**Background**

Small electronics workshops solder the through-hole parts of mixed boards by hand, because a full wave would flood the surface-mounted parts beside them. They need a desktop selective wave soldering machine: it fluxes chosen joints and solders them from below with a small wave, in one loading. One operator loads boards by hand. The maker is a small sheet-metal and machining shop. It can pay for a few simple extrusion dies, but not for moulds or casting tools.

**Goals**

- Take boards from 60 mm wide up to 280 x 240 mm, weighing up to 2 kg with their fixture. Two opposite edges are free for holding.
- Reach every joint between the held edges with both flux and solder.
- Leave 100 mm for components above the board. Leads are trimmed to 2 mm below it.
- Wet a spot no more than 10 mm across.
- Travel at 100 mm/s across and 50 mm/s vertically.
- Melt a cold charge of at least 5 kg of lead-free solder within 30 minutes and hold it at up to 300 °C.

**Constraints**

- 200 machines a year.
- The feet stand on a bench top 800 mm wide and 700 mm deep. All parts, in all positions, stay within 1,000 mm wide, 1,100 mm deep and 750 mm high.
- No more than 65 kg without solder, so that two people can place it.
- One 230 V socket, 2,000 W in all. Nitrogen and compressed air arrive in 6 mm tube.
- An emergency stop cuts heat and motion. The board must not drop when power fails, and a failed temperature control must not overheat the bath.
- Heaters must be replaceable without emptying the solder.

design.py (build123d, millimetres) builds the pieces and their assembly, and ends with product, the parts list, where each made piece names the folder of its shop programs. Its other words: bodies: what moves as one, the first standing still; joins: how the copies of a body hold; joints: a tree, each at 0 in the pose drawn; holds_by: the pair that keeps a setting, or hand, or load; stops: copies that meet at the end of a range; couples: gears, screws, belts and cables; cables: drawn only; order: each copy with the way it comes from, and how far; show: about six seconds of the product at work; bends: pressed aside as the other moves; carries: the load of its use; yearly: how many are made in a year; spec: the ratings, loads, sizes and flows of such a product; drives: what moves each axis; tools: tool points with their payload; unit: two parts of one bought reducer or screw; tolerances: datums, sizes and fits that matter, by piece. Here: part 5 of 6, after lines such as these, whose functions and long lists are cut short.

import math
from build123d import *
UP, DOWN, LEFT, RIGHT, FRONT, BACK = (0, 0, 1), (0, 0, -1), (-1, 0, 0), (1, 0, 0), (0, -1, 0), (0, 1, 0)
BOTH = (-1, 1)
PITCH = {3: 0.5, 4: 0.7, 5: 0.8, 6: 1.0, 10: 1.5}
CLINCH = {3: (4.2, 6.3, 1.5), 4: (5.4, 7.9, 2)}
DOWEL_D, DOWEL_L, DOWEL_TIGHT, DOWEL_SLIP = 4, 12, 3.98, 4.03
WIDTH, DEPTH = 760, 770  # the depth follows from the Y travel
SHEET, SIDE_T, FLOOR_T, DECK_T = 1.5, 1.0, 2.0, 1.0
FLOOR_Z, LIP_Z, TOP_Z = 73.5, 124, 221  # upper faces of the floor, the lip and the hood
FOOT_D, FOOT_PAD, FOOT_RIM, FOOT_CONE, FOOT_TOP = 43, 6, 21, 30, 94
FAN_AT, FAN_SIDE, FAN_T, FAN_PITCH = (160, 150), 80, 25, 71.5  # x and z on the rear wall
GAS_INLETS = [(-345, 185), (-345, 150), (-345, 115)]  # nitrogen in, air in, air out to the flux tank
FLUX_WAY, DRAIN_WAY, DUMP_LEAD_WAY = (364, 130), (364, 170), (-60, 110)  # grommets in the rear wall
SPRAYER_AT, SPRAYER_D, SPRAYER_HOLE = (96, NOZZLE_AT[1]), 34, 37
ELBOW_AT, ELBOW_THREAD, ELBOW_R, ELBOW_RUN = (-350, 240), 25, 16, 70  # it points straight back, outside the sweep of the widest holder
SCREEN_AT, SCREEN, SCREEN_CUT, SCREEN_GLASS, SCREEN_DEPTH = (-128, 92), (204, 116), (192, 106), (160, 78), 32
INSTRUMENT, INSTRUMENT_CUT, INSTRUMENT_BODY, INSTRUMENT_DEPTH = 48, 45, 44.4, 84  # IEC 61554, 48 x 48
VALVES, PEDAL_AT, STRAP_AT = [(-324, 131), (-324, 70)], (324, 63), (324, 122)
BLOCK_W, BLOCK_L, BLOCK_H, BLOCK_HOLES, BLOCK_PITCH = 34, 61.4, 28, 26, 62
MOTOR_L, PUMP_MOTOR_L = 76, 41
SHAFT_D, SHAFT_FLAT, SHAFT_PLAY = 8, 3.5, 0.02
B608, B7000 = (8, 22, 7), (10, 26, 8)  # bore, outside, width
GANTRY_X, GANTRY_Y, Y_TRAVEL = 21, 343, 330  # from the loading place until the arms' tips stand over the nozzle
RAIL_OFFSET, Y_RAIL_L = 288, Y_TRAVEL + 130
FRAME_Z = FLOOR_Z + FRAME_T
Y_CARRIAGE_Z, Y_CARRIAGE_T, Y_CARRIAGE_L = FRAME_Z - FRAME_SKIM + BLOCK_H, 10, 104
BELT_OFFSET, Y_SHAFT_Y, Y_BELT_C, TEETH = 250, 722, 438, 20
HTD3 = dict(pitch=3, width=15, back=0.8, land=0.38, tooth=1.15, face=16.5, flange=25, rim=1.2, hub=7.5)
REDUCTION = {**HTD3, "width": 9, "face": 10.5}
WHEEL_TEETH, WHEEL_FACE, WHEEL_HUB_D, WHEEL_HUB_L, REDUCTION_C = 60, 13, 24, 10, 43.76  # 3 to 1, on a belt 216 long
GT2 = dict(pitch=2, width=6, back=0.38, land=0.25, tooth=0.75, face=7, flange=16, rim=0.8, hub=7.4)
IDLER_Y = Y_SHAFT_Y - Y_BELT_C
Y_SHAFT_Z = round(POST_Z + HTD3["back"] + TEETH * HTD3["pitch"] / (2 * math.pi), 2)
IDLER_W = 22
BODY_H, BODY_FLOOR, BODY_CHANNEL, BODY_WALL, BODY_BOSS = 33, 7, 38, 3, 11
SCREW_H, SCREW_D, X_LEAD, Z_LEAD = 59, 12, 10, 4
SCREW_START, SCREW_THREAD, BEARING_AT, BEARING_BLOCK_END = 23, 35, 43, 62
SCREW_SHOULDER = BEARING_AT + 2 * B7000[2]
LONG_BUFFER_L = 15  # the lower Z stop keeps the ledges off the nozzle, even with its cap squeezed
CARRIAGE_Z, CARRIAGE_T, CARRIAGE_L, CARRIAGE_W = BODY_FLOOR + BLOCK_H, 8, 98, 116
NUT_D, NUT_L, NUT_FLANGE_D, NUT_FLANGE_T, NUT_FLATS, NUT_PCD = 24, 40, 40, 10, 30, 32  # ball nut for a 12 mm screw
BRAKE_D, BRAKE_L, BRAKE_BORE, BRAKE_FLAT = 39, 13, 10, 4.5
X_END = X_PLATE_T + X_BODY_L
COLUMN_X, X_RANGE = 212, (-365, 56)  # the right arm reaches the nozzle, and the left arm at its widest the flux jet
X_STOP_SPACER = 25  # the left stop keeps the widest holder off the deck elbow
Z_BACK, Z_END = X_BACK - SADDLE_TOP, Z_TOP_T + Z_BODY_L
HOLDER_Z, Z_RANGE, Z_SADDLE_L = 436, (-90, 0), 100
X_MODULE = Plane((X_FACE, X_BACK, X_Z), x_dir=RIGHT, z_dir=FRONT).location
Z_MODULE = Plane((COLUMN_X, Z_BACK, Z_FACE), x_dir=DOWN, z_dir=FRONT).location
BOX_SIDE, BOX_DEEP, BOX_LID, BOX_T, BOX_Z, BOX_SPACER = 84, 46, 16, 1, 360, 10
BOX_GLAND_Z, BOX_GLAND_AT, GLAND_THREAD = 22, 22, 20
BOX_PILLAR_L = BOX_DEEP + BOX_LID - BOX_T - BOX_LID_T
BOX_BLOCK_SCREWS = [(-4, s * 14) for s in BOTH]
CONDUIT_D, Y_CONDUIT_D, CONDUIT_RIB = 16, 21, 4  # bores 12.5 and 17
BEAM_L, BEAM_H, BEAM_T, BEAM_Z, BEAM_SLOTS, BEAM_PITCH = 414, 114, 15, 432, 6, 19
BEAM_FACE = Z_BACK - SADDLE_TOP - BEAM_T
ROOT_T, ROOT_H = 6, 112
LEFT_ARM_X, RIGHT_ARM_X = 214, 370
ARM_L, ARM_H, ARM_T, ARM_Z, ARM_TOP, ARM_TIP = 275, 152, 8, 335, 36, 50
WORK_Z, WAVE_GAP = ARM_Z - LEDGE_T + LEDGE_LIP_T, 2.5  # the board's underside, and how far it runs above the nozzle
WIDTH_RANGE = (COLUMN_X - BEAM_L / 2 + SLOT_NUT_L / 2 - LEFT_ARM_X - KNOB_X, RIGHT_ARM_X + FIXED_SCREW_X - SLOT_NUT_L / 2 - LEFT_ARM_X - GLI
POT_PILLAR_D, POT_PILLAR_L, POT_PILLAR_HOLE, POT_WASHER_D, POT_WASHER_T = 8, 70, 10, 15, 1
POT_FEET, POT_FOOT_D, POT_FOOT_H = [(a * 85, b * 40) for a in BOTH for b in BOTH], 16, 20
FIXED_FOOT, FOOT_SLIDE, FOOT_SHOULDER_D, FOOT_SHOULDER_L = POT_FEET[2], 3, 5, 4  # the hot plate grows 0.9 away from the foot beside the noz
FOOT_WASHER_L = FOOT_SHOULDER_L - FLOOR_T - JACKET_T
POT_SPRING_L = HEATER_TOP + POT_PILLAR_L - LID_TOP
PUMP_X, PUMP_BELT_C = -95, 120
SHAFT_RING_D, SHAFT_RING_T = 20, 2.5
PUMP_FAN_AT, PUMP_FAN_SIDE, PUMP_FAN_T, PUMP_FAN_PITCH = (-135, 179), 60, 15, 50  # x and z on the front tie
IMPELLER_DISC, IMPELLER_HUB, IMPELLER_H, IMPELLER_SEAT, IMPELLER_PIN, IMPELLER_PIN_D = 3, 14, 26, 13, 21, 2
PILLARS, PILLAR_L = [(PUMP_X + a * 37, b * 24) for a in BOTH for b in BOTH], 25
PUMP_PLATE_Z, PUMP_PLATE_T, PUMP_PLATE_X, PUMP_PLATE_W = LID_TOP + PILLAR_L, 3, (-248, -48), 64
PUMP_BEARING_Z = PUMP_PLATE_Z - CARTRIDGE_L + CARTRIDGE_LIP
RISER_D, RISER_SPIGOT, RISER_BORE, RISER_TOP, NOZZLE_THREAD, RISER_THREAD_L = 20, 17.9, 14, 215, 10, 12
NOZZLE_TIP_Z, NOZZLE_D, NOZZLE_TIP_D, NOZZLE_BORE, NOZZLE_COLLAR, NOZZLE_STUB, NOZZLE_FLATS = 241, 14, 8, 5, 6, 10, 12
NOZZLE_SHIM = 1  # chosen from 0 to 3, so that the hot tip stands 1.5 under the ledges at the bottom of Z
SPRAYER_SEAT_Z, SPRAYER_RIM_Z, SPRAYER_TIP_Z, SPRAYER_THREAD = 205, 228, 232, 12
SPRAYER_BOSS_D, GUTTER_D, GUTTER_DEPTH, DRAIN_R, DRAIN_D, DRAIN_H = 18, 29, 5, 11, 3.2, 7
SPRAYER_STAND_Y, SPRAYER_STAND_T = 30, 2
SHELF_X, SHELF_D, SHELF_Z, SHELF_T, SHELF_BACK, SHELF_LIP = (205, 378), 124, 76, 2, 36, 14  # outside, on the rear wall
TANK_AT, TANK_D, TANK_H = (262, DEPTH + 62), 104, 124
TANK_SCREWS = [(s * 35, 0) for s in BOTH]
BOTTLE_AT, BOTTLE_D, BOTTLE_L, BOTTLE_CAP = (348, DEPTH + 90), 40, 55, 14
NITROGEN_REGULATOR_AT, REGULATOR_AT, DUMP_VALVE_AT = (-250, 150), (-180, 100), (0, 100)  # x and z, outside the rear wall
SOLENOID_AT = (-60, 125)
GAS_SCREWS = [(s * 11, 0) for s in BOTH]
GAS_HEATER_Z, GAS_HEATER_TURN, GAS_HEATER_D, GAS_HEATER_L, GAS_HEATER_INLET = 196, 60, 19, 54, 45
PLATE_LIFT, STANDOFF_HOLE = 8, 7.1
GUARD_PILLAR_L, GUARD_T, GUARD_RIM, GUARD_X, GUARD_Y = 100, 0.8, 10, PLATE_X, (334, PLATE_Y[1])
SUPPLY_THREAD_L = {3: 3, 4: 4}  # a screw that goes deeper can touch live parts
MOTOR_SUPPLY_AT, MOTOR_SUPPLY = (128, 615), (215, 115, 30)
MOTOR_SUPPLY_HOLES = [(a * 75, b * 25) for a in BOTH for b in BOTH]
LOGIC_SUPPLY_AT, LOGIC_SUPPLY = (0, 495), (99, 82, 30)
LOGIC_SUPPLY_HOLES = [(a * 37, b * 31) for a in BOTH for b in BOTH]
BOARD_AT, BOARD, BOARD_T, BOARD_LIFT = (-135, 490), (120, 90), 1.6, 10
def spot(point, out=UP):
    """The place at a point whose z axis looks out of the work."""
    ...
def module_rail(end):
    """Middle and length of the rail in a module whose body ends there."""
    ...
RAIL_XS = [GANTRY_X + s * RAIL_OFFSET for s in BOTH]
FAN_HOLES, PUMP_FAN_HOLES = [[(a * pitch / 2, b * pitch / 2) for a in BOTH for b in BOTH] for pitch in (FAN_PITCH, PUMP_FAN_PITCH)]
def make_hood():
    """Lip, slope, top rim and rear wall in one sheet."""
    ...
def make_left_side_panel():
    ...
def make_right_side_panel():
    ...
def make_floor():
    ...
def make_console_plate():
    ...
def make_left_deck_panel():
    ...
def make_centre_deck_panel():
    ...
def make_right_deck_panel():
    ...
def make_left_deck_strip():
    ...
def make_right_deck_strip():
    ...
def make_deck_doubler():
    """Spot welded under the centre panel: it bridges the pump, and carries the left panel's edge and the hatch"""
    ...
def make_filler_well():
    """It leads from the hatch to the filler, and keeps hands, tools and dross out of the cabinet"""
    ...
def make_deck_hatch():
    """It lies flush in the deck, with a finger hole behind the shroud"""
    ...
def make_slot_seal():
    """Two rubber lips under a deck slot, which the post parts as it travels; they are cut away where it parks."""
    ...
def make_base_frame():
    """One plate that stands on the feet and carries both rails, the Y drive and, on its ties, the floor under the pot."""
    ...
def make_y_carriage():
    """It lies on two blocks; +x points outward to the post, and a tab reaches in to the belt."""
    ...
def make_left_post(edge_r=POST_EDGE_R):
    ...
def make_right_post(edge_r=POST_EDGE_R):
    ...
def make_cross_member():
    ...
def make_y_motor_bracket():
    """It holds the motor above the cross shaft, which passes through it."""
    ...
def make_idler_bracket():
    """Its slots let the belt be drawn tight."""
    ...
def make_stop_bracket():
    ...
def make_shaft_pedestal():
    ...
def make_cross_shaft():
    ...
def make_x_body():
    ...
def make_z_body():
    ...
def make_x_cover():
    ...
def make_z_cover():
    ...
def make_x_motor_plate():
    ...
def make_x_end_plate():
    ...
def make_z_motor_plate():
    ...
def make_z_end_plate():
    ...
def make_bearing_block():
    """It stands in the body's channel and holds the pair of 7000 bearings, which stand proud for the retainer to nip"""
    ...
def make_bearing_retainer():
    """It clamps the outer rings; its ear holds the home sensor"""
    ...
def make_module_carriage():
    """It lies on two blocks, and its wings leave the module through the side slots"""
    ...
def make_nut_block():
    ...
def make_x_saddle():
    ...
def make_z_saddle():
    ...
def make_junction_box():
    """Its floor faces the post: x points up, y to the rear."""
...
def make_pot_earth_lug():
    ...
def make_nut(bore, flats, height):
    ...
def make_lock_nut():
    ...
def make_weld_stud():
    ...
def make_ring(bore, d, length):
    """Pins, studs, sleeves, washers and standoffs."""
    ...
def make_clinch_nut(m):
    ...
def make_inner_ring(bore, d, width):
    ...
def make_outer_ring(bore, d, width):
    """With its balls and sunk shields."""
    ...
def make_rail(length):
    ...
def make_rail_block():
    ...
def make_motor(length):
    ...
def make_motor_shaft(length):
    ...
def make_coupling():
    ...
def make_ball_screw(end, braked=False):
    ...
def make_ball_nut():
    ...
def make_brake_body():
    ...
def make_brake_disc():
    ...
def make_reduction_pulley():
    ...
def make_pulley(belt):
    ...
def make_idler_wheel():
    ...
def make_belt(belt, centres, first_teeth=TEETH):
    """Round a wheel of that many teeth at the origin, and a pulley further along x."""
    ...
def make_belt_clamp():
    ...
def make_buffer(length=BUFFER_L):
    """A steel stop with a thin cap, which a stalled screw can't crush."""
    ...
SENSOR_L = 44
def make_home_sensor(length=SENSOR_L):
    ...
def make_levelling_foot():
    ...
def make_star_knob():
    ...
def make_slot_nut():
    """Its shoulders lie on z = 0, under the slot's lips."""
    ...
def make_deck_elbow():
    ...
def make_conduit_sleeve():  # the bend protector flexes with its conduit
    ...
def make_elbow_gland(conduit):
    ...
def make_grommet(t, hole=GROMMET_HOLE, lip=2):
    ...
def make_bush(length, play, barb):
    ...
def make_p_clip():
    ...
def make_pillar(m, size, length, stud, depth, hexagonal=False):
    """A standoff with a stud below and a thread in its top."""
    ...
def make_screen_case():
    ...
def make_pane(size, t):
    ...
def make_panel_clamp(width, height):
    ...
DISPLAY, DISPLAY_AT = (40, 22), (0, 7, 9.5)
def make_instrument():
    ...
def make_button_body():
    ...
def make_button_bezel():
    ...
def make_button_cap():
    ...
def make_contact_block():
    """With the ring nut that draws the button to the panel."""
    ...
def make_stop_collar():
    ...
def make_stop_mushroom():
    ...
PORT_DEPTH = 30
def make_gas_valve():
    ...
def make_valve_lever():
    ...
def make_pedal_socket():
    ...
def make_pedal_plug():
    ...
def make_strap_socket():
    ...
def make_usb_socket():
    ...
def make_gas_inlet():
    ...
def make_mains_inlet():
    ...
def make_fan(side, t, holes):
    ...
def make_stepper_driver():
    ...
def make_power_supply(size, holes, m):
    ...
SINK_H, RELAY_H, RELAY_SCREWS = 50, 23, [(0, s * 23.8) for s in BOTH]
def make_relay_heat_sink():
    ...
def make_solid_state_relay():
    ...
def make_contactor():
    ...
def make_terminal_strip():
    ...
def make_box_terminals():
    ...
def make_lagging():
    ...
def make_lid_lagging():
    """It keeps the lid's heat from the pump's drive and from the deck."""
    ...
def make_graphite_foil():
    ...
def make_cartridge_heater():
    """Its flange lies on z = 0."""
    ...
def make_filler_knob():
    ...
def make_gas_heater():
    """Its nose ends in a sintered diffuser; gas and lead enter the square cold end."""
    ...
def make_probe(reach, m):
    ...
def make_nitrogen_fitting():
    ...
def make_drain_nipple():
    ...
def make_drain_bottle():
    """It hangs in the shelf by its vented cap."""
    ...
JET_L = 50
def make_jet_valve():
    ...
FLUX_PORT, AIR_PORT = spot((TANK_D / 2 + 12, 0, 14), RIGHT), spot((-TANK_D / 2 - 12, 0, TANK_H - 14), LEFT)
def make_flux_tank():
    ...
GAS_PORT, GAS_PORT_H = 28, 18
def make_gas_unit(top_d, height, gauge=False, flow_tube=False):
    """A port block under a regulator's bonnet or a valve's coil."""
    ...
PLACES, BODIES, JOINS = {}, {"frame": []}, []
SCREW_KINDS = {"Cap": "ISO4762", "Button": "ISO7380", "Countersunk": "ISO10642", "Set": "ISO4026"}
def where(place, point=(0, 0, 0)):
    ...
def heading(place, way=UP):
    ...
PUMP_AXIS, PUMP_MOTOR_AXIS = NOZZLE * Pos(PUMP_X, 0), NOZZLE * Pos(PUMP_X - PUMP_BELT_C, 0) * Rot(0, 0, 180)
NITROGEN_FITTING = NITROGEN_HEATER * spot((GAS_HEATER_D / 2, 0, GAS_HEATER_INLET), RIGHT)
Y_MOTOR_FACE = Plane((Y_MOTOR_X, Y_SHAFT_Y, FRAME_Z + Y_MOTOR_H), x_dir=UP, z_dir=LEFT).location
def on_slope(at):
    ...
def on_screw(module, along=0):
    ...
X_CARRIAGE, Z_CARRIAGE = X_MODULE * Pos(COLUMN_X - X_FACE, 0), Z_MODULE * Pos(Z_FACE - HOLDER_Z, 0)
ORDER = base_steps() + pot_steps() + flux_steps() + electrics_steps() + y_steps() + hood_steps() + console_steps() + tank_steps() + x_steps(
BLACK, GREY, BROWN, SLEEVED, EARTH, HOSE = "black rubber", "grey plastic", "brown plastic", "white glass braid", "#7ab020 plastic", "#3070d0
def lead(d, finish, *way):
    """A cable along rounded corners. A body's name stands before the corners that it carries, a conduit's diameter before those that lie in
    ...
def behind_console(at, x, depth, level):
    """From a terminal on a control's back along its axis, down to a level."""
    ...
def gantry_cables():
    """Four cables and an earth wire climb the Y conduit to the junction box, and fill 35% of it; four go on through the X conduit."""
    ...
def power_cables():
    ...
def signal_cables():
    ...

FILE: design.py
def hoses():
    """Nitrogen: regulator with flow meter, hand valve, solenoid valve, heater, shroud. Air: hand valve, regulator, dump valve, flux tank.
    Flux: one PTFE tube from the tank to the jet valve; what falls back runs from the cap's gutter to the bottle."""
    port_z, over_frame = FLOOR_Z + GAS_PORT_H, FRAME_Z + 6
    port = lambda x: (SOLENOID_AT[0] + x, SOLENOID_AT[1], port_z)
    rear = lambda at, x, out=GAS_PORT_H: (at[0] + x, DEPTH + out, at[1])
    side = lambda valve, x: where(on_slope(valve), (x, 0, 8 - PORT_DEPTH))
    tank = lambda mouth, out: where(Pos(*TANK_AT, SHELF_Z) * mouth, (0, 0, out))
    forward = lambda at: [rear(at, 0, -8), rear(at, 0, -50), (-370, DEPTH - 110, at[1]), (-370, 200, at[1])]
    nitrogen_in, air_in, air_out = GAS_INLETS
    fitting = lambda out: where(NITROGEN_FITTING, (0, 0, out))
    nipple = lambda out: (SPRAYER_AT[0] + SPRAYER_D / 2 + out, SPRAYER_AT[1], SPRAYER_SEAT_Z + DRAIN_H)
    return [
        lead(6, HOSE, rear(NITROGEN_REGULATOR_AT, -GAS_PORT), rear(NITROGEN_REGULATOR_AT, -42), rear(nitrogen_in, 0, 42), rear(nitrogen_in, 0, -3)),
        *[lead(6, HOSE, *forward(inlet), side(valve, -44), side(valve, -7)) for inlet, valve in zip((nitrogen_in, air_in), VALVES)],
        lead(6, HOSE, *behind_console(VALVES[0], 0, PORT_DEPTH + SHEET, over_frame), (-240, SOLENOID_AT[1], over_frame), port(-50), port(-GAS_PORT)),
        lead(4, "stainless steel", port(GAS_PORT), port(52), (-2, 174, 140), (2, 176, GAS_HEATER_Z), (fitting(24)[0], 176, GAS_HEATER_Z), fitting(24), fitting(14)),
        lead(6, HOSE, *behind_console(VALVES[1], 0, PORT_DEPTH + SHEET, over_frame), (-370, 140, over_frame), *forward(air_out)[::-1]),
        lead(6, HOSE, rear(air_out, 0, -3), rear(air_out, 0, 36), rear(REGULATOR_AT, -60), rear(REGULATOR_AT, -GAS_PORT)),
        lead(6, HOSE, rear(REGULATOR_AT, GAS_PORT), rear(DUMP_VALVE_AT, -GAS_PORT)),
        lead(6, HOSE, rear(DUMP_VALVE_AT, GAS_PORT), rear(DUMP_VALVE_AT, 70), tank(AIR_PORT, 50), tank(AIR_PORT, 0)),
        lead(4, "white plastic", tank(FLUX_PORT, 0), tank(FLUX_PORT, 34), rear(FLUX_WAY, 0, 22), (FLUX_WAY[0], SPRAYER_AT[1], FLUX_WAY[1]), (*SPRAYER_AT, FLUX_WAY[1]),
             (*SPRAYER_AT, SPRAYER_SEAT_Z - SPRAYER_STAND_T - JET_L)),
        lead(6, "clear", nipple(12), nipple(30), (DRAIN_WAY[0], SPRAYER_AT[1], 198), rear(DRAIN_WAY, 0, -15), rear(DRAIN_WAY, 0, 20),
             (*BOTTLE_AT, DRAIN_WAY[1] - 15), (*BOTTLE_AT, SHELF_Z + BOTTLE_CAP - 2))]


CABLES = gantry_cables() + power_cables() + signal_cables() + hoses()


def copies(piece, shape):
    return [place * shape for place in PLACES[piece]]


if __name__ == "__main__":
    assembly = Compound(children=[
        *copies("Hood", make_hood()),  # Hood
        *copies("Left side panel", make_left_side_panel()),  # Left side panel
        *copies("Right side panel", make_right_side_panel()),  # Right side panel
        *copies("Floor", make_floor()),  # Floor
        *copies("Console plate", make_console_plate()),  # Console plate
        *copies("Junction box", make_junction_box()),  # Junction box
        *copies("Left deck panel", make_left_deck_panel()),  # Left deck panel
        *copies("Centre deck panel", make_centre_deck_panel()),  # Centre deck panel
        *copies("Right deck panel", make_right_deck_panel()),  # Right deck panel
        *copies("Left deck strip", make_left_deck_strip()),  # Left deck strip
        *copies("Right deck strip", make_right_deck_strip()),  # Right deck strip
        *copies("Board ledge", make_board_ledge()),  # Board ledge
        *copies("Board stop", make_board_stop()),  # Board stop
        *copies("Filler cover", make_filler_cover()),  # Filler cover
        *copies("Pot jacket", make_pot_jacket()),  # Pot jacket
        *copies("Heat shield", make_heat_shield()),  # Heat shield
        *copies("Flux partition", make_flux_partition()),  # Flux partition
        *copies("Deck doubler", make_deck_doubler()),  # Deck doubler

        *copies("Filler well", make_filler_well()),  # Filler well
        *copies("Deck hatch", make_deck_hatch()),  # Deck hatch
        *copies("Pump plate", make_pump_plate()),  # Pump plate
        *copies("Pump bearing housing", make_pump_bearing_housing()),  # Pump bearing housing
        *copies("Nozzle shroud", make_nozzle_shroud()),  # Nozzle shroud
        *copies("Cross shaft", make_cross_shaft()),  # Cross shaft
        *copies("Y motor bracket", make_y_motor_bracket()),  # Y motor bracket
        *copies("Idler bracket", make_idler_bracket()),  # Idler bracket
        *copies("Stop bracket", make_stop_bracket()),  # Stop bracket
        *copies("Bearing retainer", make_bearing_retainer()),  # Bearing retainer
        *copies("Conduit bracket", make_conduit_bracket()),  # Conduit bracket
        *copies("Sprayer stand", make_sprayer_stand()),  # Sprayer stand
        *copies("Base frame", make_base_frame()),  # Base frame
        *copies("Y carriage", make_y_carriage()),  # Y carriage
        *copies("Left post", make_left_post()),  # Left post
        *copies("Right post", make_right_post()),  # Right post
        *copies("Cross member", make_cross_member()),  # Cross member
        *copies("Shaft pedestal", make_shaft_pedestal()),  # Shaft pedestal
        *copies("X motor plate", make_x_motor_plate()),  # X motor plate
        *copies("X end plate", make_x_end_plate()),  # X end plate
        *copies("Z motor plate", make_z_motor_plate()),  # Z motor plate
        *copies("Z end plate", make_z_end_plate()),  # Z end plate
        *copies("Bearing block", make_bearing_block()),  # Bearing block
        *copies("Module carriage", make_module_carriage()),  # Module carriage
        *copies("Nut block", make_nut_block()),  # Nut block
        *copies("Slider plate", make_slider_plate()),  # Slider plate
        *copies("Fixed plate", make_fixed_plate()),  # Fixed plate
        *copies("Board arm", make_board_arm()),  # Board arm
        *copies("Heater plate", make_heater_plate()),  # Heater plate
        *copies("X body", make_x_body()),  # X body
        *copies("Z body", make_z_body()),  # Z body
        *copies("X cover", make_x_cover()),  # X cover
        *copies("Z cover", make_z_cover()),  # Z cover
        *copies("X saddle", make_x_saddle()),  # X saddle
        *copies("Z saddle", make_z_saddle()),  # Z saddle
        *copies("Slotted beam", make_slotted_beam()),  # Slotted beam
        *copies("Pot trough", make_pot_trough()),  # Pot trough
        *copies("Pot wall", make_pot_wall()),  # Pot wall
        *copies("Pot lid", make_pot_lid()),  # Pot lid
        *copies("Pump housing", make_pump_housing()),  # Pump housing
        *copies("Pump cover", make_pump_cover()),  # Pump cover
        *copies("Baffle", make_baffle()),  # Baffle
        *copies("Pump leg", make_pump_leg()),  # Pump leg
        *copies("Impeller", make_impeller()),  # Impeller
        *copies("Pump shaft", make_pump_shaft()),  # Pump shaft
        *copies("Riser", make_riser()),  # Riser
        *copies("Sprayer cap", make_sprayer_cap()),  # Sprayer cap
        *copies("Slot seal", make_slot_seal()),  # Slot seal
        *copies("Box spacer", make_box_spacer()),  # Box spacer
        *copies("Beam cap", make_beam_cap()),  # Beam cap
        *copies("Beam trim", make_beam_trim()),  # Beam trim
        *copies("Junction box lid", make_junction_box_lid()),  # Junction box lid
        *copies("Cable tray", make_cable_tray()),  # Cable tray
        *copies("Tank shelf", make_tank_shelf()),  # Tank shelf
        *copies("Fan bracket", make_fan_bracket()),  # Fan bracket
        *copies("Wiring guard", make_wiring_guard()),  # Wiring guard
        *copies("Slot glider", make_slot_glider()),  # Slot glider
        *copies("Electrical plate", make_electrical_plate()),  # Electrical plate
        *copies("Solder nozzle", make_solder_nozzle()),  # Solder nozzle
        *copies("Control board", make_control_board()),  # Control board
        *copies("Y rail", make_rail(Y_RAIL_L)),  # Y rail
        *copies("X rail", make_rail(module_rail(X_END)[1])),  # X rail
        *copies("Z rail", make_rail(module_rail(Z_END)[1])),  # Z rail
        *copies("Rail block", make_rail_block()),  # Rail block
        *copies("Y motor", make_motor(MOTOR_L)),  # Y motor
        *copies("Y motor shaft", make_motor_shaft(MOTOR_L)),  # Y motor shaft
        *copies("X motor", make_motor(MOTOR_L)),  # X motor
        *copies("X motor shaft", make_motor_shaft(MOTOR_L)),  # X motor shaft
        *copies("Z motor", make_motor(MOTOR_L)),  # Z motor
        *copies("Z motor shaft", make_motor_shaft(MOTOR_L)),  # Z motor shaft
        *copies("Pump motor", make_motor(PUMP_MOTOR_L)),  # Pump motor
        *copies("Pump motor shaft", make_motor_shaft(PUMP_MOTOR_L)),  # Pump motor shaft
        *copies("Jaw coupling", make_coupling()),  # Jaw coupling
        *copies("X ball screw", make_ball_screw(X_END)),  # X ball screw
        *copies("X ball nut", make_ball_nut()),  # X ball nut
        *copies("Z ball screw", make_ball_screw(Z_END, braked=True)),  # Z ball screw
        *copies("Z ball nut", make_ball_nut()),  # Z ball nut
        *copies("Z brake", make_brake_body()),  # Z brake
        *copies("Z brake disc", make_brake_disc()),  # Z brake disc
        *copies("Bearing 608 inner ring", make_inner_ring(*B608)),  # Bearing 608 inner ring
        *copies("Bearing 608 outer ring", make_outer_ring(*B608)),  # Bearing 608 outer ring
        *copies("Bearing 608 hot inner ring", make_inner_ring(*B608)),  # Bearing 608 hot inner ring
        *copies("Bearing 608 hot outer ring", make_outer_ring(*B608)),  # Bearing 608 hot outer ring
        *copies("Bearing 7000 inner ring", make_inner_ring(*B7000)),  # Bearing 7000 inner ring
        *copies("Bearing 7000 outer ring", make_outer_ring(*B7000)),  # Bearing 7000 outer ring
        *copies("Outer spacer", make_ring(19, B608[1] - 0.1, 5)),  # Outer spacer
        *copies("Spacer sleeve", make_ring(SHAFT_D + 0.1, 12, 5)),  # Spacer sleeve
        *copies("Y pulley", make_pulley(HTD3)),  # Y pulley
        *copies("Y motor pulley", make_pulley(REDUCTION)),  # Y motor pulley
        *copies("Reduction pulley", make_reduction_pulley()),  # Reduction pulley
        *copies("Reduction belt", make_belt(REDUCTION, REDUCTION_C, WHEEL_TEETH)),  # Reduction belt
        *copies("Pump pulley", make_pulley(GT2)),  # Pump pulley
        *copies("Idler pulley", make_idler_wheel()),  # Idler pulley
        *copies("Idler axle", make_ring(5.1, 10, IDLER_W)),  # Idler axle
        *copies("Y belt", make_belt(HTD3, Y_BELT_C)),  # Y belt
        *copies("Pump belt", make_belt(GT2, PUMP_BELT_C)),  # Pump belt
        *copies("Belt clamp", make_belt_clamp()),  # Belt clamp
        *copies("Buffer", make_buffer()),  # Buffer
        *copies("Long buffer", make_buffer(LONG_BUFFER_L)),  # Long buffer
        *copies("Home sensor", make_home_sensor()),  # Home sensor
        *copies("Long home sensor", make_home_sensor(SENSOR_L + X_STOP_SPACER)),  # Long home sensor
        *copies("Stop spacer", make_pillar(4, 8, X_STOP_SPACER, 6, 8, True)),  # Stop spacer
        *copies("Levelling foot", make_levelling_foot()),  # Levelling foot
        *copies("Foot pad", make_ring(0, FOOT_D - 1, FOOT_PAD)),  # Foot pad
        *copies("Star knob", make_star_knob()),  # Star knob
        *copies("Slot nut", make_slot_nut()),  # Slot nut
        *copies("Conduit elbow", make_deck_elbow()),  # Conduit elbow
        *copies("Conduit sleeve", make_conduit_sleeve()),  # Conduit sleeve
        *copies("Elbow gland", make_elbow_gland(CONDUIT_D)),  # Elbow gland
        *copies("Wide elbow gland", make_elbow_gland(Y_CONDUIT_D)),  # Wide elbow gland
        *copies("Lock nut M20", make_nut(GLAND_THREAD, 24, 4)),  # Lock nut M20
        *copies("Lock nut M25", make_nut(ELBOW_THREAD, 30, 5)),  # Lock nut M25
        *copies("Panel nut M16", make_nut(16, 19, 3)),  # Panel nut M16
        *copies("Grommet", make_grommet(BOX_T)),  # Grommet
        *copies("Hose grommet", make_grommet(SHEET)),  # Hose grommet
        *copies("Sprayer grommet", make_grommet(DECK_T, SPRAYER_HOLE, 1)),  # Sprayer grommet
        *copies("Cable bush", make_bush(BODY_FLOOR, 0.1, 0.4)),  # Cable bush
        *copies("Box pillar", make_pillar(5, 8, BOX_PILLAR_L, 20, 10, True)),  # Box pillar
        *copies("Guard pillar", make_pillar(4, 7, GUARD_PILLAR_L, 8, 10, True)),  # Guard pillar
        *copies("Pot pillar", make_pillar(5, POT_PILLAR_D, POT_PILLAR_L, 9, 10)),  # Pot pillar
        *copies("Pot spring", make_ring(11, POT_WASHER_D, POT_SPRING_L)),  # Pot spring
        *copies("Pot washer", make_ring(5.3, POT_WASHER_D, POT_WASHER_T)),  # Pot washer
        *copies("Cable clip", make_p_clip()),  # Cable clip
        *copies("Earth weld stud", make_weld_stud()),  # Earth weld stud
        *copies("Earth lug", make_ring(4.3, 8, 1)),  # Earth lug
        *copies("Pot earth lug", make_pot_earth_lug()),  # Pot earth lug
        *copies("Serrated washer", make_ring(4.3, 8, 0.5)),  # Serrated washer
        *copies("Ceramic pillar", make_pillar(4, 12, PILLAR_L, 4, 9)),  # Ceramic pillar
        *copies("Ceramic foot", make_pillar(4, POT_FOOT_D, POT_FOOT_H, 7, 7)),  # Ceramic foot
        *copies("Foot shoulder screw", make_shoulder_screw()),  # Foot shoulder screw
        *copies("Foot spring washer", make_ring(5.3, 11, FOOT_WASHER_L)),  # Foot spring washer
        *copies("Touch screen", make_screen_case()),  # Touch screen
        *copies("Screen glass", make_pane(SCREEN_GLASS, 2)),  # Screen glass
        *copies("Screen clamp", make_panel_clamp(SCREEN_CUT[0] - 1, SCREEN_CUT[1] - 1)),  # Screen clamp
        *copies("Temperature controller", make_instrument()),  # Temperature controller
        *copies("Temperature limiter", make_instrument()),  # Temperature limiter
        *copies("Instrument display", make_pane(DISPLAY, 1)),  # Instrument display
        *copies("Instrument clamp", make_panel_clamp(INSTRUMENT_BODY, INSTRUMENT_BODY)),  # Instrument clamp
        *copies("Push button", make_button_body()),  # Push button
        *copies("Button bezel", make_button_bezel()),  # Button bezel
        *copies("Red button cap", make_button_cap()),  # Red button cap
        *copies("Green button cap", make_button_cap()),  # Green button cap
        *copies("Button contact block", make_contact_block()),  # Button contact block
        *copies("Emergency stop collar", make_stop_collar()),  # Emergency stop collar
        *copies("Emergency stop button", make_stop_mushroom()),  # Emergency stop button
        *copies("Emergency stop contacts", make_contact_block()),  # Emergency stop contacts
        *copies("Gas valve", make_gas_valve()),  # Gas valve
        *copies("Valve lever", make_valve_lever()),  # Valve lever
        *copies("Pedal socket", make_pedal_socket()),  # Pedal socket
        *copies("Pedal plug", make_pedal_plug()),  # Pedal plug
        *copies("Wrist strap socket", make_strap_socket()),  # Wrist strap socket
        *copies("Gas inlet", make_gas_inlet()),  # Gas inlet
        *copies("USB socket", make_usb_socket()),  # USB socket
        *copies("Mains inlet", make_mains_inlet()),  # Mains inlet
        *copies("Fan", make_fan(FAN_SIDE, FAN_T, FAN_HOLES)),  # Fan
        *copies("Pump fan", make_fan(PUMP_FAN_SIDE, PUMP_FAN_T, PUMP_FAN_HOLES)),  # Pump fan
        *copies("Stepper driver", make_stepper_driver()),  # Stepper driver
        *copies("Motor power supply", make_power_supply(MOTOR_SUPPLY, MOTOR_SUPPLY_HOLES, 4)),  # Motor power supply
        *copies("Logic power supply", make_power_supply(LOGIC_SUPPLY, LOGIC_SUPPLY_HOLES, 3)),  # Logic power supply
        *copies("Solid state relay", make_solid_state_relay()),  # Solid state relay
        *copies("Relay heat sink", make_relay_heat_sink()),  # Relay heat sink
        *copies("Contactor", make_contactor()),  # Contactor
        *copies("Terminal strip", make_terminal_strip()),  # Terminal strip
        *copies("Box terminal block", make_box_terminals()),  # Box terminal block
        *copies("Cartridge heater", make_cartridge_heater()),  # Cartridge heater
        *copies("Graphite foil", make_graphite_foil()),  # Graphite foil
        *copies("Pot insulation", make_lagging()),  # Pot insulation
        *copies("Lid insulation", make_lid_lagging()),  # Lid insulation
        *copies("Shaft ring", make_ring(SHAFT_D + 0.2, SHAFT_RING_D, SHAFT_RING_T)),  # Shaft ring
        *copies("Nozzle shim", make_ring(NOZZLE_THREAD + 0.1, NOZZLE_D, NOZZLE_SHIM)),  # Nozzle shim
        *copies("Filler knob", make_filler_knob()),  # Filler knob
        *copies("Bath thermocouple", make_probe(48, 4)),  # Bath thermocouple
        *copies("Plate thermocouple", make_probe(14, 6)),  # Plate thermocouple
        *copies("Nitrogen fitting", make_nitrogen_fitting()),  # Nitrogen fitting
        *copies("Nitrogen heater", make_gas_heater()),  # Nitrogen heater
        *copies("Nitrogen regulator", make_gas_unit(24, 56, flow_tube=True)),  # Nitrogen regulator
        *copies("Flux jet valve", make_jet_valve()),  # Flux jet valve
        *copies("Flux tank", make_flux_tank()),  # Flux tank
        *copies("Air regulator", make_gas_unit(24, 56, gauge=True)),  # Air regulator
        *copies("Air dump valve", make_gas_unit(22, 52)),  # Air dump valve
        *copies("Drain nipple", make_drain_nipple()),  # Drain nipple
        *copies("Drain bottle", make_drain_bottle()),  # Drain bottle
        *copies("Nitrogen solenoid valve", make_gas_unit(22, 52)),  # Nitrogen solenoid valve
        *copies("Titanium screw M4x10", make_screw("ISO4762", 4, 10)),  # Titanium screw M4x10
        *copies("Titanium screw M4x25", make_screw("ISO4762", 4, 25)),  # Titanium screw M4x25
        *copies("Stainless screw M4x10", make_screw("ISO4762", 4, 10)),  # Stainless screw M4x10
        *copies("Impeller pin", make_ring(0, IMPELLER_PIN_D, IMPELLER_HUB)),  # Impeller pin
        *copies("Dowel pin", make_ring(0, DOWEL_D, DOWEL_L)),  # Dowel pin
        *copies("Earth stud", make_ring(0, 4, 12)),  # Earth stud
        *copies("Plate standoff", make_ring(4, STANDOFF_HOLE, PLATE_LIFT)),  # Plate standoff
        *copies("Board standoff", make_ring(3, CLINCH[3][0], BOARD_LIFT)),  # Board standoff
        *copies("Clinch nut M3", make_clinch_nut(3)),  # Clinch nut M3
        *copies("Clinch nut M4", make_clinch_nut(4)),  # Clinch nut M4
        *copies("Nut M4", make_nut(4, 7, 3.2)),  # Nut M4
        *copies("Nut M5", make_lock_nut()),  # Nut M5
        *copies("Nut M10", make_nut(10, 16, 8.4)),  # Nut M10
        *copies("Thin nut M8x1", make_nut(8, 13, 4)),  # Thin nut M8x1
        *copies("Thin nut M10x1", make_nut(10, 16, 5)),  # Thin nut M10x1
        *copies("Button screw M3x4", make_screw("ISO7380", 3, 4)),  # Button screw M3x4
        *copies("Button screw M3x6", make_screw("ISO7380", 3, 6)),  # Button screw M3x6
        *copies("Button screw M4x5", make_screw("ISO7380", 4, 5)),  # Button screw M4x5
        *copies("Button screw M4x6", make_screw("ISO7380", 4, 6)),  # Button screw M4x6
        *copies("Button screw M4x8", make_screw("ISO7380", 4, 8)),  # Button screw M4x8
        *copies("Button screw M4x12", make_screw("ISO7380", 4, 12)),  # Button screw M4x12
        *copies("Button screw M5x12", make_screw("ISO7380", 5, 12)),  # Button screw M5x12
        *copies("Cap screw M3x6", make_screw("ISO4762", 3, 6)),  # Cap screw M3x6
        *copies("Cap screw M3x10", make_screw("ISO4762", 3, 10)),  # Cap screw M3x10
        *copies("Cap screw M3x16", make_screw("ISO4762", 3, 16)),  # Cap screw M3x16
        *copies("Cap screw M4x8", make_screw("ISO4762", 4, 8)),  # Cap screw M4x8
        *copies("Cap screw M4x10", make_screw("ISO4762", 4, 10)),  # Cap screw M4x10
        *copies("Cap screw M4x12", make_screw("ISO4762", 4, 12)),  # Cap screw M4x12
        *copies("Cap screw M4x16", make_screw("ISO4762", 4, 16)),  # Cap screw M4x16
        *copies("Cap screw M5x10", make_screw("ISO4762", 5, 10)),  # Cap screw M5x10
        *copies("Cap screw M5x16", make_screw("ISO4762", 5, 16)),  # Cap screw M5x16
        *copies("Cap screw M5x20", make_screw("ISO4762", 5, 20)),  # Cap screw M5x20
        *copies("Cap screw M5x35", make_screw("ISO4762", 5, 35)),  # Cap screw M5x35
        *copies("Countersunk screw M3x10", make_screw("ISO10642", 3, 10)),  # Countersunk screw M3x10
        *copies("Countersunk screw M3x16", make_screw("ISO10642", 3, 16)),  # Countersunk screw M3x16
        *copies("Countersunk screw M4x16", make_screw("ISO10642", 4, 16)),  # Countersunk screw M4x16
        *copies("Countersunk screw M5x12", make_screw("ISO10642", 5, 12)),  # Countersunk screw M5x12
        *copies("Countersunk screw M5x16", make_screw("ISO10642", 5, 16)),  # Countersunk screw M5x16
        *copies("Countersunk screw M5x20", make_screw("ISO10642", 5, 20)),  # Countersunk screw M5x20
        *copies("Countersunk screw M5x30", make_screw("ISO10642", 5, 30)),  # Countersunk screw M5x30
        *copies("Countersunk screw M6x20", make_screw("ISO10642", 6, 20)),  # Countersunk screw M6x20
        *copies("Set screw M4x4", make_screw("ISO4026", 4, 4)),  # Set screw M4x4
        *copies("Set screw M5x8", make_screw("ISO4026", 5, 8)),  # Set screw M5x8
    ])


def male(d, z0, z1, at=(0, 0), pitch=None):
    return {"male": True, "d": d, "pitch": pitch or PITCH[d], "from": [*at, z0], "to": [*at, z1]}


def female(d, z0, z1, at=(0, 0), pitch=None):
    return {**male(d, z0, z1, at, pitch), "male": False}


def set_screw_thread(belt):
    return {**female(4, 0, 0), "from": [SHAFT_D / 2, 0, belt["hub"] / 2], "to": [SHAFT_D, 0, belt["hub"] / 2]}


def bought(name, material, finish, grams, *threads, **more):
    return {"bought": name, "material": material, "finish": finish, "grams": grams, **({"threads": list(threads)} if threads else {}), **more}


def made(stock, *names, **more):
    return {name: {"folder": name.lower().replace(" ", "_"), "material": stock[0], "finish": stock[1], **more} for name in names}


PAINTED, STAINLESS, PLATED = ("steel DC01", "#eef0ea paint"), ("stainless steel 304", "stainless steel"), ("mild steel S235", "zinc steel")
MILLED, EXTRUDED, TITANIUM = ("aluminium 6061-T6", "aluminium"), ("aluminium 6063-T6", "aluminium"), ("titanium grade 2", "titanium")
GUIDE = "profile rail and carriage 15, standard, cut to length, 11.4 kN"
X_MOTOR = "NEMA stepper motor 23, 56 x 76, D shaft 8, 1.9 N m, 2.8 A"
Y_MOTOR = Z_MOTOR = "NEMA stepper motor 23, closed loop with 1000-line encoder, 56 x 76, D shaft 8, 1.2 N m, 2.8 A"
PUMP_MOTOR = "NEMA stepper motor 23, 56 x 41, D shaft 8, 0.55 N m, 2 A"
X_SCREW, Z_SCREW = "ball screw and nut 12 x 10, thread 579 long, 3.9 kN", "ball screw and nut 12 x 4, thread 207 long, 8.8 kN"
BRAKE = "spring-applied brake 0.32 N m, 24 V 5 W, bore 10, 39 x 13"
THRUST_BEARING, HOT_BEARING = "angular contact ball bearing 7000, 10 x 26 x 8, paired", "ball bearing 608 ZZ C4, 8 x 22 x 7, greased for 260 C"
IDLER = "toothed idler pulley HTD 3M, 20 teeth, 15 mm belt, on ball bearings, bore 5"
FOOT = "levelling foot M10 x 60, base 43, with pad, 300 kg"
HMI = "7 inch touch screen panel, RS-485, 24 V 6 W"
PID = "panel temperature controller 48 x 48, 230 V 5 W, type K, SSR output and cut-out relay"
BUTTON, STOP = "industrial push button 22 mm, momentary, flush, 1 NO 1 NC", "emergency stop switch 22 mm, 39 mm mushroom on a 60 mm yellow disc, 2 NC"
VALVE = "panel ball valve M16x1 with lever, 6 mm tube, 10 bar"


def hinge(name, on, place):
    return {"name": name, "type": "hinge", "on": on, "moves": name, "at": where(place), "axis": heading(place)}


def over(station, board_x, board_y, z):
    """The move that brings a point of the board, counted from the right ledge and the arms' root, over a station."""
    return {"x": station[0] - RIGHT_ARM_X + ARM_T / 2 + board_x, "y": station[1] - BEAM_FACE + ROOT_T + board_y, "z": z}


SOLDER_Z = round(NOZZLE_TIP_Z + WAVE_GAP - WORK_Z, 1)

product = {
    "name": "Desktop selective wave soldering machine",
    "yearly": 200,
    "pieces": {
        **made(PAINTED, "Hood", "Left side panel", "Right side panel", "Console plate", "Junction box"),
        **made(STAINLESS, "Left deck panel", "Centre deck panel", "Right deck panel", "Left deck strip", "Right deck strip", "Board ledge",
               "Board stop", "Filler cover", "Pot jacket", "Heat shield", "Pump bearing housing", "Cross shaft",
               "Flux partition", "Deck doubler", "Filler well", "Deck hatch", "Nozzle shroud"),
        **made(PLATED, "Y motor bracket", "Idler bracket", "Stop bracket", "Bearing retainer", "Conduit bracket", "Sprayer stand"),
        **made(MILLED, "Base frame", "Y carriage", "Left post", "Right post", "Cross member", "Shaft pedestal", "X motor plate", "X end plate",
               "Z motor plate", "Z end plate", "Bearing block", "Module carriage", "Nut block", "Slider plate", "Fixed plate", "Board arm"),
        **made(("mild steel S235", "nickel"), "Heater plate"),
        **made(("mild steel S235", "light grey PTFE paint"), "Slot glider"),
        **made(EXTRUDED, "X body", "Z body", "X cover", "Z cover", "X saddle", "Z saddle", "Slotted beam"),
        **made(TITANIUM, "Pot trough", "Pot wall", "Pot lid", "Pump housing", "Pump cover", "Baffle", "Pump leg", "Impeller", "Pump shaft"),
        **made(TITANIUM, "Riser", threads=[female(NOZZLE_THREAD, RISER_L, RISER_L - RISER_THREAD_L, pitch=1)]),
        **made(STAINLESS, "Sprayer cap", threads=[female(SPRAYER_THREAD, 0, 12, pitch=1)]),
        **made(("mild steel S235", "tin"), "Solder nozzle", threads=[male(NOZZLE_THREAD, -NOZZLE_RELIEF[1], -NOZZLE_STUB, pitch=1)]),
        **made(("rubber EPDM", "black rubber"), "Slot seal"),
        **made(("acetal (POM)", "black plastic"), "Box spacer", "Beam cap"),
        **made(("ABS", "black plastic"), "Beam trim"),
        **made((MILLED[0], PAINTED[1]), "Junction box lid"),
        **made(("aluminium 5052-H32", "aluminium"), "Cable tray", "Electrical plate", "Pump plate", "Tank shelf", "Fan bracket", "Wiring guard"),
        **made(("aluminium 5052-H32", PAINTED[1]), "Floor"),
        **made(("FR4", "green plastic"), "Control board"),
        "Y rail": bought(GUIDE, "bearing steel", "ground steel", 665),
        "X rail": bought(GUIDE, "bearing steel", "ground steel", 830),
        "Z rail": bought(GUIDE, "bearing steel", "ground steel", 310),
        "Rail block": bought(GUIDE, "bearing steel", "ground steel", 180, *[female(4, BLOCK_H, BLOCK_H - 5, (a * BLOCK_HOLES / 2, b * BLOCK_HOLES / 2)) for a in BOTH for b in BOTH]),
        "Y motor": bought(Y_MOTOR, "laminated steel", "black paint", 780),
        "Y motor shaft": bought(Y_MOTOR, "stainless steel 303", "ground steel", 33),
        "X motor": bought(X_MOTOR, "laminated steel", "black paint", 1020),
        "X motor shaft": bought(X_MOTOR, "stainless steel 303", "ground steel", 33),
        "Z motor": bought(Z_MOTOR, "laminated steel", "black paint", 780),
        "Z motor shaft": bought(Z_MOTOR, "stainless steel 303", "ground steel", 33),
        "Pump motor": bought(PUMP_MOTOR, "laminated steel", "black paint", 450),
        "Pump motor shaft": bought(PUMP_MOTOR, "stainless steel 303", "ground steel", 20),
        "Jaw coupling": bought("jaw coupling 25 x 26, clamp hubs, bores 8 and 8, 5 N m", "aluminium 6061", "aluminium", 28),
        "X ball screw": bought(X_SCREW, "bearing steel", "bright steel", 500, male(SCREW_D, SCREW_SHOULDER, X_END, pitch=X_LEAD), male(10, SCREW_THREAD, BEARING_AT + 1, pitch=1)),
        "X ball nut": bought(X_SCREW, "bearing steel", "grey steel", 137, female(SCREW_D, NUT_FLANGE_T - NUT_L, NUT_FLANGE_T, pitch=X_LEAD)),
        "Z ball screw": bought(Z_SCREW, "bearing steel", "bright steel", 200, male(SCREW_D, SCREW_SHOULDER, Z_END - BRAKE_L - 1, pitch=Z_LEAD), male(10, SCREW_THREAD, BEARING_AT + 1, pitch=1)),
        "Z ball nut": bought(Z_SCREW, "bearing steel", "grey steel", 137, female(SCREW_D, NUT_FLANGE_T - NUT_L, NUT_FLANGE_T, pitch=Z_LEAD)),
        "Z brake": bought(BRAKE, "mild steel S235", "zinc steel", 85),
        "Z brake disc": bought(BRAKE, "steel hub with linings", "black linings", 10),
        "Bearing 608 inner ring": {"bought": "BEARING 608"},
        "Bearing 608 outer ring": {"bought": "BEARING 608"},
        "Bearing 608 hot inner ring": bought(HOT_BEARING, "bearing steel", "ground steel", 4),
        "Bearing 608 hot outer ring": bought(HOT_BEARING, "bearing steel", "ground steel", 8),
        "Bearing 7000 inner ring": bought(THRUST_BEARING, "bearing steel", "ground steel", 6),
        "Bearing 7000 outer ring": bought(THRUST_BEARING, "bearing steel", "ground steel", 13),
        "Outer spacer": bought("bearing spacer ring 22 x 19 x 5", "stainless steel 304", "stainless steel", 4),
        "Spacer sleeve": bought("spacer sleeve 12 x 8 x 5", "stainless steel 304", "stainless steel", 2.5),
        "Y pulley": bought("timing pulley HTD 3M, 20 teeth, 15 mm belt, bore 8", "aluminium 6061", "aluminium", 16, set_screw_thread(HTD3)),
        "Y motor pulley": bought("timing pulley HTD 3M, 20 teeth, 9 mm belt, bore 8", "aluminium 6061", "aluminium", 12, set_screw_thread(REDUCTION)),
        "Reduction pulley": bought("timing pulley HTD 3M, 60 teeth, 9 mm belt, bore 8", "aluminium 6061", "aluminium", 92,
                                   {**female(5, 0, 0), "from": [SHAFT_D / 2, 0, WHEEL_HUB_L / 2], "to": [WHEEL_HUB_D / 2, 0, WHEEL_HUB_L / 2]}),
        "Reduction belt": bought("timing belt HTD 3M, 3 mm pitch, 9 wide, endless, 216 long", "rubber", "black rubber", 5, flexible=True),
        "Pump pulley": bought("timing pulley GT2, 20 teeth, 6 mm belt, bore 8", "aluminium 6061", "aluminium", 5, set_screw_thread(GT2)),
        "Idler pulley": bought(IDLER, "aluminium 6061", "aluminium", 12),
        "Idler axle": bought(IDLER, "bearing steel", "ground steel", 10),
        "Y belt": bought("timing belt HTD 3M, 3 mm pitch, 15 wide, endless, 936 long", "rubber", "black rubber", 31, flexible=True),
        "Pump belt": bought("timing belt GT2, 2 mm pitch, 6 wide, endless, 280 long, heat resistant", "rubber EPDM", "black rubber", 3, flexible=True),
        "Belt clamp": bought("toothed clamp plate for timing belt HTD 3M, 15 wide", "aluminium 6061", "aluminium", 14),
        "Buffer": bought("stop bolt 10 x 14 with urethane cap, stud M4 x 6", "mild steel", "blackened steel", 7, male(4, 0, -6)),
        "Long buffer": bought("stop bolt 10 x 15 with urethane cap, stud M4 x 6", "mild steel", "blackened steel", 8, male(4, 0, -6)),
        "Home sensor": bought("inductive home switch M8x1, factor 1 for aluminium, 4 mm, NPN, 24 V 10 mA", "brass", "nickel", 14, male(8, -3, -SENSOR_L, pitch=1)),
        "Long home sensor": bought("inductive home switch M8x1, long body, factor 1 for aluminium, 4 mm, NPN, 24 V 10 mA", "brass", "nickel", 20, male(8, -3, -SENSOR_L - X_STOP_SPACER, pitch=1)),
        "Stop spacer": bought("hexagon standoff M4 x 25, male 6 and female", "zinc steel", "zinc steel", 10, male(4, 0, -6), female(4, X_STOP_SPACER, X_STOP_SPACER - 8)),
        "Levelling foot": bought(FOOT, "zinc steel", "chrome", 130, male(10, FOOT_CONE + 4, FOOT_TOP)),
        "Foot pad": bought(FOOT, "polyurethane", "#c8641e plastic", 10),
        "Star knob": bought("star knob 25, M5x12 stud", "pa6, glass-filled, steel stud", "black plastic", 8, male(5, 0, -12)),
        "Slot nut": bought("T-slot nut, slot 6, M5, slide-in, steel", "mild steel", "zinc steel", 3, female(5, 1, -4)),
        "Conduit elbow": bought("corrugated conduit elbow M25 for 21 mm conduit", "pa6", "black plastic", 45, male(ELBOW_THREAD, 0, -10, pitch=1.5)),
        "Conduit sleeve": bought("conduit gland M20 with corrugated bend protector", "pa6", "black plastic", 15, male(GLAND_THREAD, 0, -10, pitch=1.5)),
        "Elbow gland": bought("conduit gland M20, elbow, for 16 mm conduit", "pa6", "black plastic", 11, male(GLAND_THREAD, 0, -8, pitch=1.5)),
        "Wide elbow gland": bought("conduit gland M20, elbow, for 21 mm conduit", "pa6", "black plastic", 13, male(GLAND_THREAD, 0, -8, pitch=1.5)),
        "Lock nut M20": bought("gland lock nut M20x1.5", "pa6", "black plastic", 1, female(GLAND_THREAD, 0, 4, pitch=1.5)),
        "Lock nut M25": bought("gland lock nut M25x1.5", "pa6", "black plastic", 2, female(ELBOW_THREAD, 0, 5, pitch=1.5)),
        "Panel nut M16": bought("panel nut M16x1", "brass", "nickel", 3, female(16, 0, 3, pitch=1)),
        "Grommet": bought("rubber grommet 10 x 13 x 1", "rubber", "black rubber", 1),
        "Cable bush": bought("nylon snap-in grommet bush for a 12 mm hole, bore 9", "pa66", "black plastic", 0.6),
        "Hose grommet": bought("rubber grommet 10 x 13 x 1.5", "rubber", "black rubber", 1),
        "Sprayer grommet": bought("rubber grommet 34 x 37 x 1, EPDM", "rubber EPDM", "light grey rubber", 1.5),
        "Guard pillar": bought("hexagon standoff M4 x 100, male 8 and female", "aluminium 6061", "aluminium", 11, male(4, 0, -8), female(4, GUARD_PILLAR_L, GUARD_PILLAR_L - 10)),
        "Box pillar": bought("hexagon standoff M5 x 55, male 20 and female", "zinc steel", "zinc steel", 25, male(5, 0, -20), female(5, BOX_PILLAR_L, BOX_PILLAR_L - 10)),
        "Pot pillar": bought("round standoff 8 x 70, M5 male 9 and female, stainless", "stainless steel 304", "stainless steel", 27, male(5, 0, -9), female(5, POT_PILLAR_L, POT_PILLAR_L - 10)),
        "Pot spring": bought("stacked wave spring 15 x 11, free length 14, 80 N at 7.5, Inconel X-750", "nickel alloy", "grey steel", 2),
        "Pot washer": bought("large washer ISO7093 M5, 15 x 1, stainless", "stainless steel 304", "stainless steel", 1.2),
        "Cable clip": bought("cushioned steel cable clamp for a 12 mm bundle, hole 5.3", "zinc steel", "zinc steel", 6.5),
        "Earth weld stud": bought("weld stud M4 x 12, ISO 13918 PT, steel 4.8, copper plated", "mild steel S235", "copper plated steel", 1, male(4, 2, 12)),
        "Earth lug": bought("ring terminal M4, uninsulated", "copper", "tin", 0.3),
        "Pot earth lug": bought("ring terminal M4, bent, uninsulated, pure nickel for 650 C", "nickel", "nickel", 1.5),
        "Serrated washer": bought("serrated lock washer DIN 6798 A 4.3, stainless", "stainless steel 304", "stainless steel", 0.1),
        "Ceramic pillar": bought("steatite standoff 12 x 25, M4 male and female", "ceramic", "white ceramic", 8, male(4, 0, -4), female(4, PILLAR_L, PILLAR_L - 9)),
        "Ceramic foot": bought("steatite standoff 16 x 20, M4 male and female", "ceramic", "white ceramic", 12, male(4, 0, -7), female(4, POT_FOOT_H, POT_FOOT_H - 7)),
        "Foot shoulder screw": bought("socket shoulder screw 5 x 4, M4, stainless", "stainless steel 304", "stainless steel", 3, male(4, -FOOT_SHOULDER_L, -FOOT_SHOULDER_L - 6)),
        "Foot spring washer": bought("wave washer 5.3 x 11, free height 2, 60 N at 1, stainless", "stainless spring steel 301", "stainless steel", 0.3),
        "Touch screen": bought(HMI, "abs", "black plastic", 480),
        "Screen glass": bought(HMI, "glass", "#16222b plastic", 60),
        "Screen clamp": bought(HMI, "abs", "grey plastic", 18),
        "Temperature controller": bought(PID, "abs", "black plastic", 115),
        "Temperature limiter": bought(PID, "abs", "#dcdcd2 plastic", 115),
        "Instrument display": bought(PID, "acrylic", "#2a302e plastic", 1),
        "Instrument clamp": bought(PID, "abs", "grey plastic", 6),
        "Push button": bought(BUTTON, "pa66", "black plastic", 12, male(22, 0, -18, pitch=1.5)),
        "Button bezel": bought(BUTTON, "aluminium", "aluminium", 4),
        "Red button cap": bought(BUTTON, "pc", "#d8202c plastic", 3),

        "Green button cap": bought(BUTTON, "pc", "#12905a plastic", 3),
        "Button contact block": bought(BUTTON, "pa66", "grey plastic", 22, female(22, -SHEET, -19, pitch=1.5)),
        "Emergency stop collar": bought(STOP, "pa6", "#f0c020 plastic", 18, male(22, 0, -18, pitch=1.5)),
        "Emergency stop button": bought(STOP, "pa6", "#d01822 plastic", 14),
        "Emergency stop contacts": bought(STOP, "pa6", "grey plastic", 32, female(22, -SHEET, -19, pitch=1.5)),
        "Gas valve": bought(VALVE, "brass", "nickel", 50, male(16, 0, -10, pitch=1)),
        "Valve lever": bought(VALVE, "pa6", "#e8b818 plastic", 2),
        "Pedal socket": bought("GX16 panel socket, 2 pins, 125 V 7 A", "zinc alloy", "nickel", 12, male(16, 0, -14, pitch=1), male(16, 2.5, 9, pitch=1)),
        "Pedal plug": bought("GX16 plug, 2 contacts, overmoulded on the start pedal's lead", "pvc", "black plastic", 20, female(16, 3, 9, pitch=1)),
        "Wrist strap socket": bought("4 mm earth socket M8x1 for a wrist strap", "brass", "nickel", 8, male(8, 0, -16, pitch=1)),
        "Gas inlet": bought("push-in bulkhead union M16x1, 6 mm tube, 10 bar", "brass", "nickel", 28, male(16, 0, -20, pitch=1)),
        "USB socket": bought("USB Type-C panel socket M16x1 with lead, 5 V", "pa66", "black plastic", 8, male(16, 0, -18, pitch=1)),
        "Mains inlet": bought("mains inlet module C14 with fuse and two-pole switch, 10 A 250 V", "pa6", "black plastic", 30),
        "Fan": bought("axial fan 80 x 80 x 25, 24 V 2.4 W, 64 m3/h", "pbt, glass-filled", "black plastic", 74, *[female(4, 0, FAN_T, at) for at in FAN_HOLES]),
        "Pump fan": bought("axial fan 60 x 60 x 15, 24 V 1.4 W, 27 m3/h", "pbt, glass-filled", "black plastic", 35, *[female(4, 0, PUMP_FAN_T, at) for at in PUMP_FAN_HOLES]),
        "Stepper driver": bought("stepper driver 20 to 50 V, 4.2 A, step and direction, encoder input, alarm output", "aluminium", "black paint", 230),
        "Motor power supply": bought("enclosed power supply 48 V 200 W, 4.4 A, 215 x 115 x 30", "aluminium", "aluminium", 660, *[female(4, 0, SUPPLY_THREAD_L[4], at) for at in MOTOR_SUPPLY_HOLES]),
        "Logic power supply": bought("enclosed power supply 24 V 50 W, 2.2 A, 99 x 82 x 30", "aluminium", "aluminium", 230, *[female(3, 0, SUPPLY_THREAD_L[3], at) for at in LOGIC_SUPPLY_HOLES]),
        "Solid state relay": bought("solid state relay 25 A, 24 to 380 V AC, zero crossing, control 3 to 32 V DC", "potted plastic", "white plastic", 100),
        "Relay heat sink": bought("finned heat sink 50 x 50 x 88, 2.5 K/W", "aluminium", "aluminium", 130, *[female(4, SINK_H, SINK_H - 8, at) for at in RELAY_SCREWS]),
        "Contactor": bought("mini contactor 4 NO, 20 A 400 V, coil 24 V DC 3 W with diode", "pa66", "grey plastic", 200),
        "Terminal strip": bought("terminal strip, 12 poles, 4 mm2, 450 V, 32 A, with lugs", "pa6", "white plastic", 50),
        "Box terminal block": bought("plug-in terminal block, 24 poles, 160 V 8 A", "pa66", "green plastic", 22, *[female(3, 0, 7, (0, y)) for _, y in BOX_BLOCK_SCREWS]),
        "Cartridge heater": bought("cartridge heater 12.5 x 100 with flange, 230 V 400 W", "stainless steel 304", "stainless steel", 58),
        "Graphite foil": bought("flexible graphite foil 0.5, 224 x 114, for 450 C", "graphite", "dark grey graphite", 13),
        "Pot insulation": bought("vacuum-formed ceramic fibre liner, 1260 C", "ceramic fibre", "white ceramic", 250),
        "Lid insulation": bought("vacuum-formed ceramic fibre board 10, rigidised, 1260 C", "ceramic fibre", "white ceramic", 55),
        "Shaft ring": bought("carbon graphite washer 8.2 x 20 x 2.5", "graphite", "dark grey graphite", 1),
        "Nozzle shim": bought("shim washer 10 x 14 x 1, titanium", "titanium grade 2", "titanium", 0.3),
        "Filler knob": bought("steatite knob 20 x 40, M4 stud", "ceramic", "white ceramic", 17, male(4, 0, -5)),
        "Bath thermocouple": bought("type K thermocouple, titanium sheath 2 x 48, M4", "titanium grade 2", "titanium", 4, male(4, 0, -10)),
        "Plate thermocouple": bought("type K thermocouple, screw-in M6, for the thermal cut-out", "stainless steel 304", "stainless steel", 6, male(6, 0, -10)),
        "Nitrogen fitting": bought("compression fitting M5, 4 mm tube, stainless", "stainless steel 316", "stainless steel", 9, male(5, 0, -4)),
        "Nitrogen heater": bought("in-line gas heater 230 V 200 W with thermostat 330 C and thermal fuse, earthed sheath, M10 diffuser nose", "stainless steel 316", "stainless steel", 65,
                                  male(10, 0, -6), {**female(5, 0, 0), "from": [GAS_HEATER_D / 2, 0, GAS_HEATER_INLET], "to": [GAS_HEATER_D / 2 - 5, 0, GAS_HEATER_INLET]}),
        "Nitrogen regulator": bought("pressure regulator with flow meter 5 to 30 l/min, 10 bar inlet, push-in ports", "aluminium", "black paint", 110, *[female(4, 0, 8, at) for at in GAS_SCREWS]),
        "Flux jet valve": bought("flux drop jet valve 24 V 3 W, orifice 0.2, nose M12x1", "stainless steel 316", "stainless steel", 110, male(SPRAYER_THREAD, 0, 12, pitch=1)),
        "Flux tank": bought("pressure tank 1 litre, 4 bar, with filler cap, sight glass, relief valve and two push-in ports", "stainless steel 304", "stainless steel", 480, *[female(4, 0, 8, at) for at in TANK_SCREWS]),
        "Air regulator": bought("miniature pressure regulator 0.1 to 2 bar with gauge, push-in ports", "aluminium", "black paint", 90, *[female(4, 0, 8, at) for at in GAS_SCREWS]),
        "Air dump valve": bought("solenoid valve 3/2, vents when off, 24 V 3 W, push-in ports", "aluminium", "black paint", 90, *[female(4, 0, 8, at) for at in GAS_SCREWS]),
        "Drain nipple": bought("hose nipple M5, for a 6 mm hose, stainless", "stainless steel 316", "stainless steel", 3, male(5, 0, -3.5)),
        "Drain bottle": bought("wide-neck bottle 60 ml with vented cap", "HDPE", "white plastic", 15),
        "Nitrogen solenoid valve": bought("solenoid valve 2/2, normally closed, 24 V 3 W, push-in ports", "aluminium", "black paint", 90, *[female(4, 0, 8, at) for at in GAS_SCREWS]),
        "Titanium screw M4x10": bought("ISO4762 M4x10", "titanium grade 2", "titanium", 1.1),
        "Titanium screw M4x25": bought("ISO4762 M4x25", "titanium grade 2", "titanium", 2),
        "Stainless screw M4x10": bought("ISO4762 M4x10", "stainless steel 304", "stainless steel", 1.9),
        "Impeller pin": bought("ISO2338 2x14", "titanium grade 2", "titanium", 0.2),
        "Dowel pin": {"bought": "ISO2338 4x12"},
        "Earth stud": {"bought": "STUD M4x12"},
        "Plate standoff": {"bought": "STANDOFF M4x8"},
        "Board standoff": {"bought": "STANDOFF M3x10"},
        "Clinch nut M3": {"bought": "CLINCH M3"},
        "Clinch nut M4": {"bought": "CLINCH M4"},
        "Nut M4": {"bought": "ISO4032 M4"},
        "Nut M5": {"bought": "ISO7040 M5"},
        "Nut M10": {"bought": "ISO4032 M10"},
        "Thin nut M8x1": {"bought": "ISO4035 M8x1"},
        "Thin nut M10x1": {"bought": "ISO4035 M10x1"},
        **{name: {"bought": f"{SCREW_KINDS[name.split()[0]]} {name.split()[-1]}"} for name in PLACES if name.split()[0] in SCREW_KINDS and " screw M" in name},
    },
    "bodies": BODIES,
    "joins": JOINS,
    "joints": [
        {"name": "y", "type": "slide", "on": "frame", "moves": "gantry", "at": [RAIL_XS[0], GANTRY_Y, Y_CARRIAGE_Z], "axis": BACK, "range": [0, Y_TRAVEL]},
        {"name": "x", "type": "slide", "on": "gantry", "moves": "column", "at": where(X_CARRIAGE, (0, 0, CARRIAGE_Z)), "axis": RIGHT, "range": X_RANGE},
        {"name": "z", "type": "slide", "on": "column", "moves": "holder", "at": where(Z_CARRIAGE, (0, 0, CARRIAGE_Z)), "axis": UP, "range": Z_RANGE},
        {"name": "width", "type": "slide", "on": "holder", "moves": "left arm", "at": [LEFT_ARM_X, BEAM_FACE, BEAM_Z], "axis": RIGHT, "range": WIDTH_RANGE,
         "holds_by": ["Slider plate-1", "Slotted beam-1"]},
        hinge("cross shaft", "frame", spot((GANTRY_X, Y_SHAFT_Y, Y_SHAFT_Z), RIGHT)),
        hinge("Y rotor", "frame", Y_MOTOR_FACE),
        *[hinge(f"idler {k}", "frame", spot((GANTRY_X + s * BELT_OFFSET, IDLER_Y, Y_SHAFT_Z), RIGHT)) for k, s in enumerate(BOTH, 1)],
        hinge("X screw", "gantry", on_screw(X_MODULE, SCREW_SHOULDER)),
        hinge("Z screw", "column", on_screw(Z_MODULE, SCREW_SHOULDER)),
        hinge("impeller", "frame", PUMP_AXIS * Pos(0, 0, PUMP_BEARING_Z)),
        hinge("pump rotor", "frame", PUMP_MOTOR_AXIS * Pos(0, 0, PUMP_PLATE_Z)),
    ],
    "stops": [{"joint": "width", "at": WIDTH_RANGE[0], "between": ["Slot nut-3", "Beam cap-1"]},
              {"joint": "width", "at": WIDTH_RANGE[1], "between": ["Slot glider-1", "Slot nut-1"]}],
    "couples": [
        {"follows": "cross shaft", "drive": "y", "ratio": 360 / (TEETH * HTD3["pitch"]), "between": ["Y pulley-1", "Belt clamp-1"], "belt": "Y belt-1"},
        *[{"follows": f"idler {k}", "drive": "cross shaft", "between": [f"Idler pulley-{k}", f"Y pulley-{k}"], "belt": f"Y belt-{k}"} for k in (1, 2)],
        {"follows": "Y rotor", "drive": "cross shaft", "between": ["Y motor pulley-1", "Reduction pulley-1"], "belt": "Reduction belt-1"},
        {"follows": "X screw", "drive": "x", "ratio": -360 / X_LEAD, "between": ["X ball screw-1", "X ball nut-1"], "unit": True},
        {"follows": "Z screw", "drive": "z", "ratio": 360 / Z_LEAD, "between": ["Z ball screw-1", "Z ball nut-1"], "unit": True},
        {"follows": "pump rotor", "drive": "impeller", "between": ["Pump pulley-2", "Pump pulley-1"], "belt": "Pump belt-1"},
    ],
    "bends": [["Slot seal-1", "Left post-1"], ["Slot seal-2", "Right post-1"]],
    "drives": [  # rated: half the holding torque at most, which is what these steppers give at speed
        {"joint": "y", "by": ["Y motor-1", "Y motor shaft-1"], "rated": 170, "peak": 320, "speed": 100},
        {"joint": "x", "by": ["X motor-1", "X motor shaft-1"], "rated": 500, "peak": 950, "speed": 100},
        {"joint": "z", "by": ["Z motor-1", "Z motor shaft-1"], "rated": 700, "peak": 1400, "speed": 50, "brake": True},
        {"joint": "impeller", "by": ["Pump motor-1", "Pump motor shaft-1"], "rated": 0.15, "peak": 0.25, "speed": 6000},
    ],
    "tools": [{"on": "Board ledge-1", "at": [RIGHT_ARM_X - ARM_T / 2 - 1, BEAM_FACE - ROOT_T - 100, WORK_Z], "payload_kg": 2}],
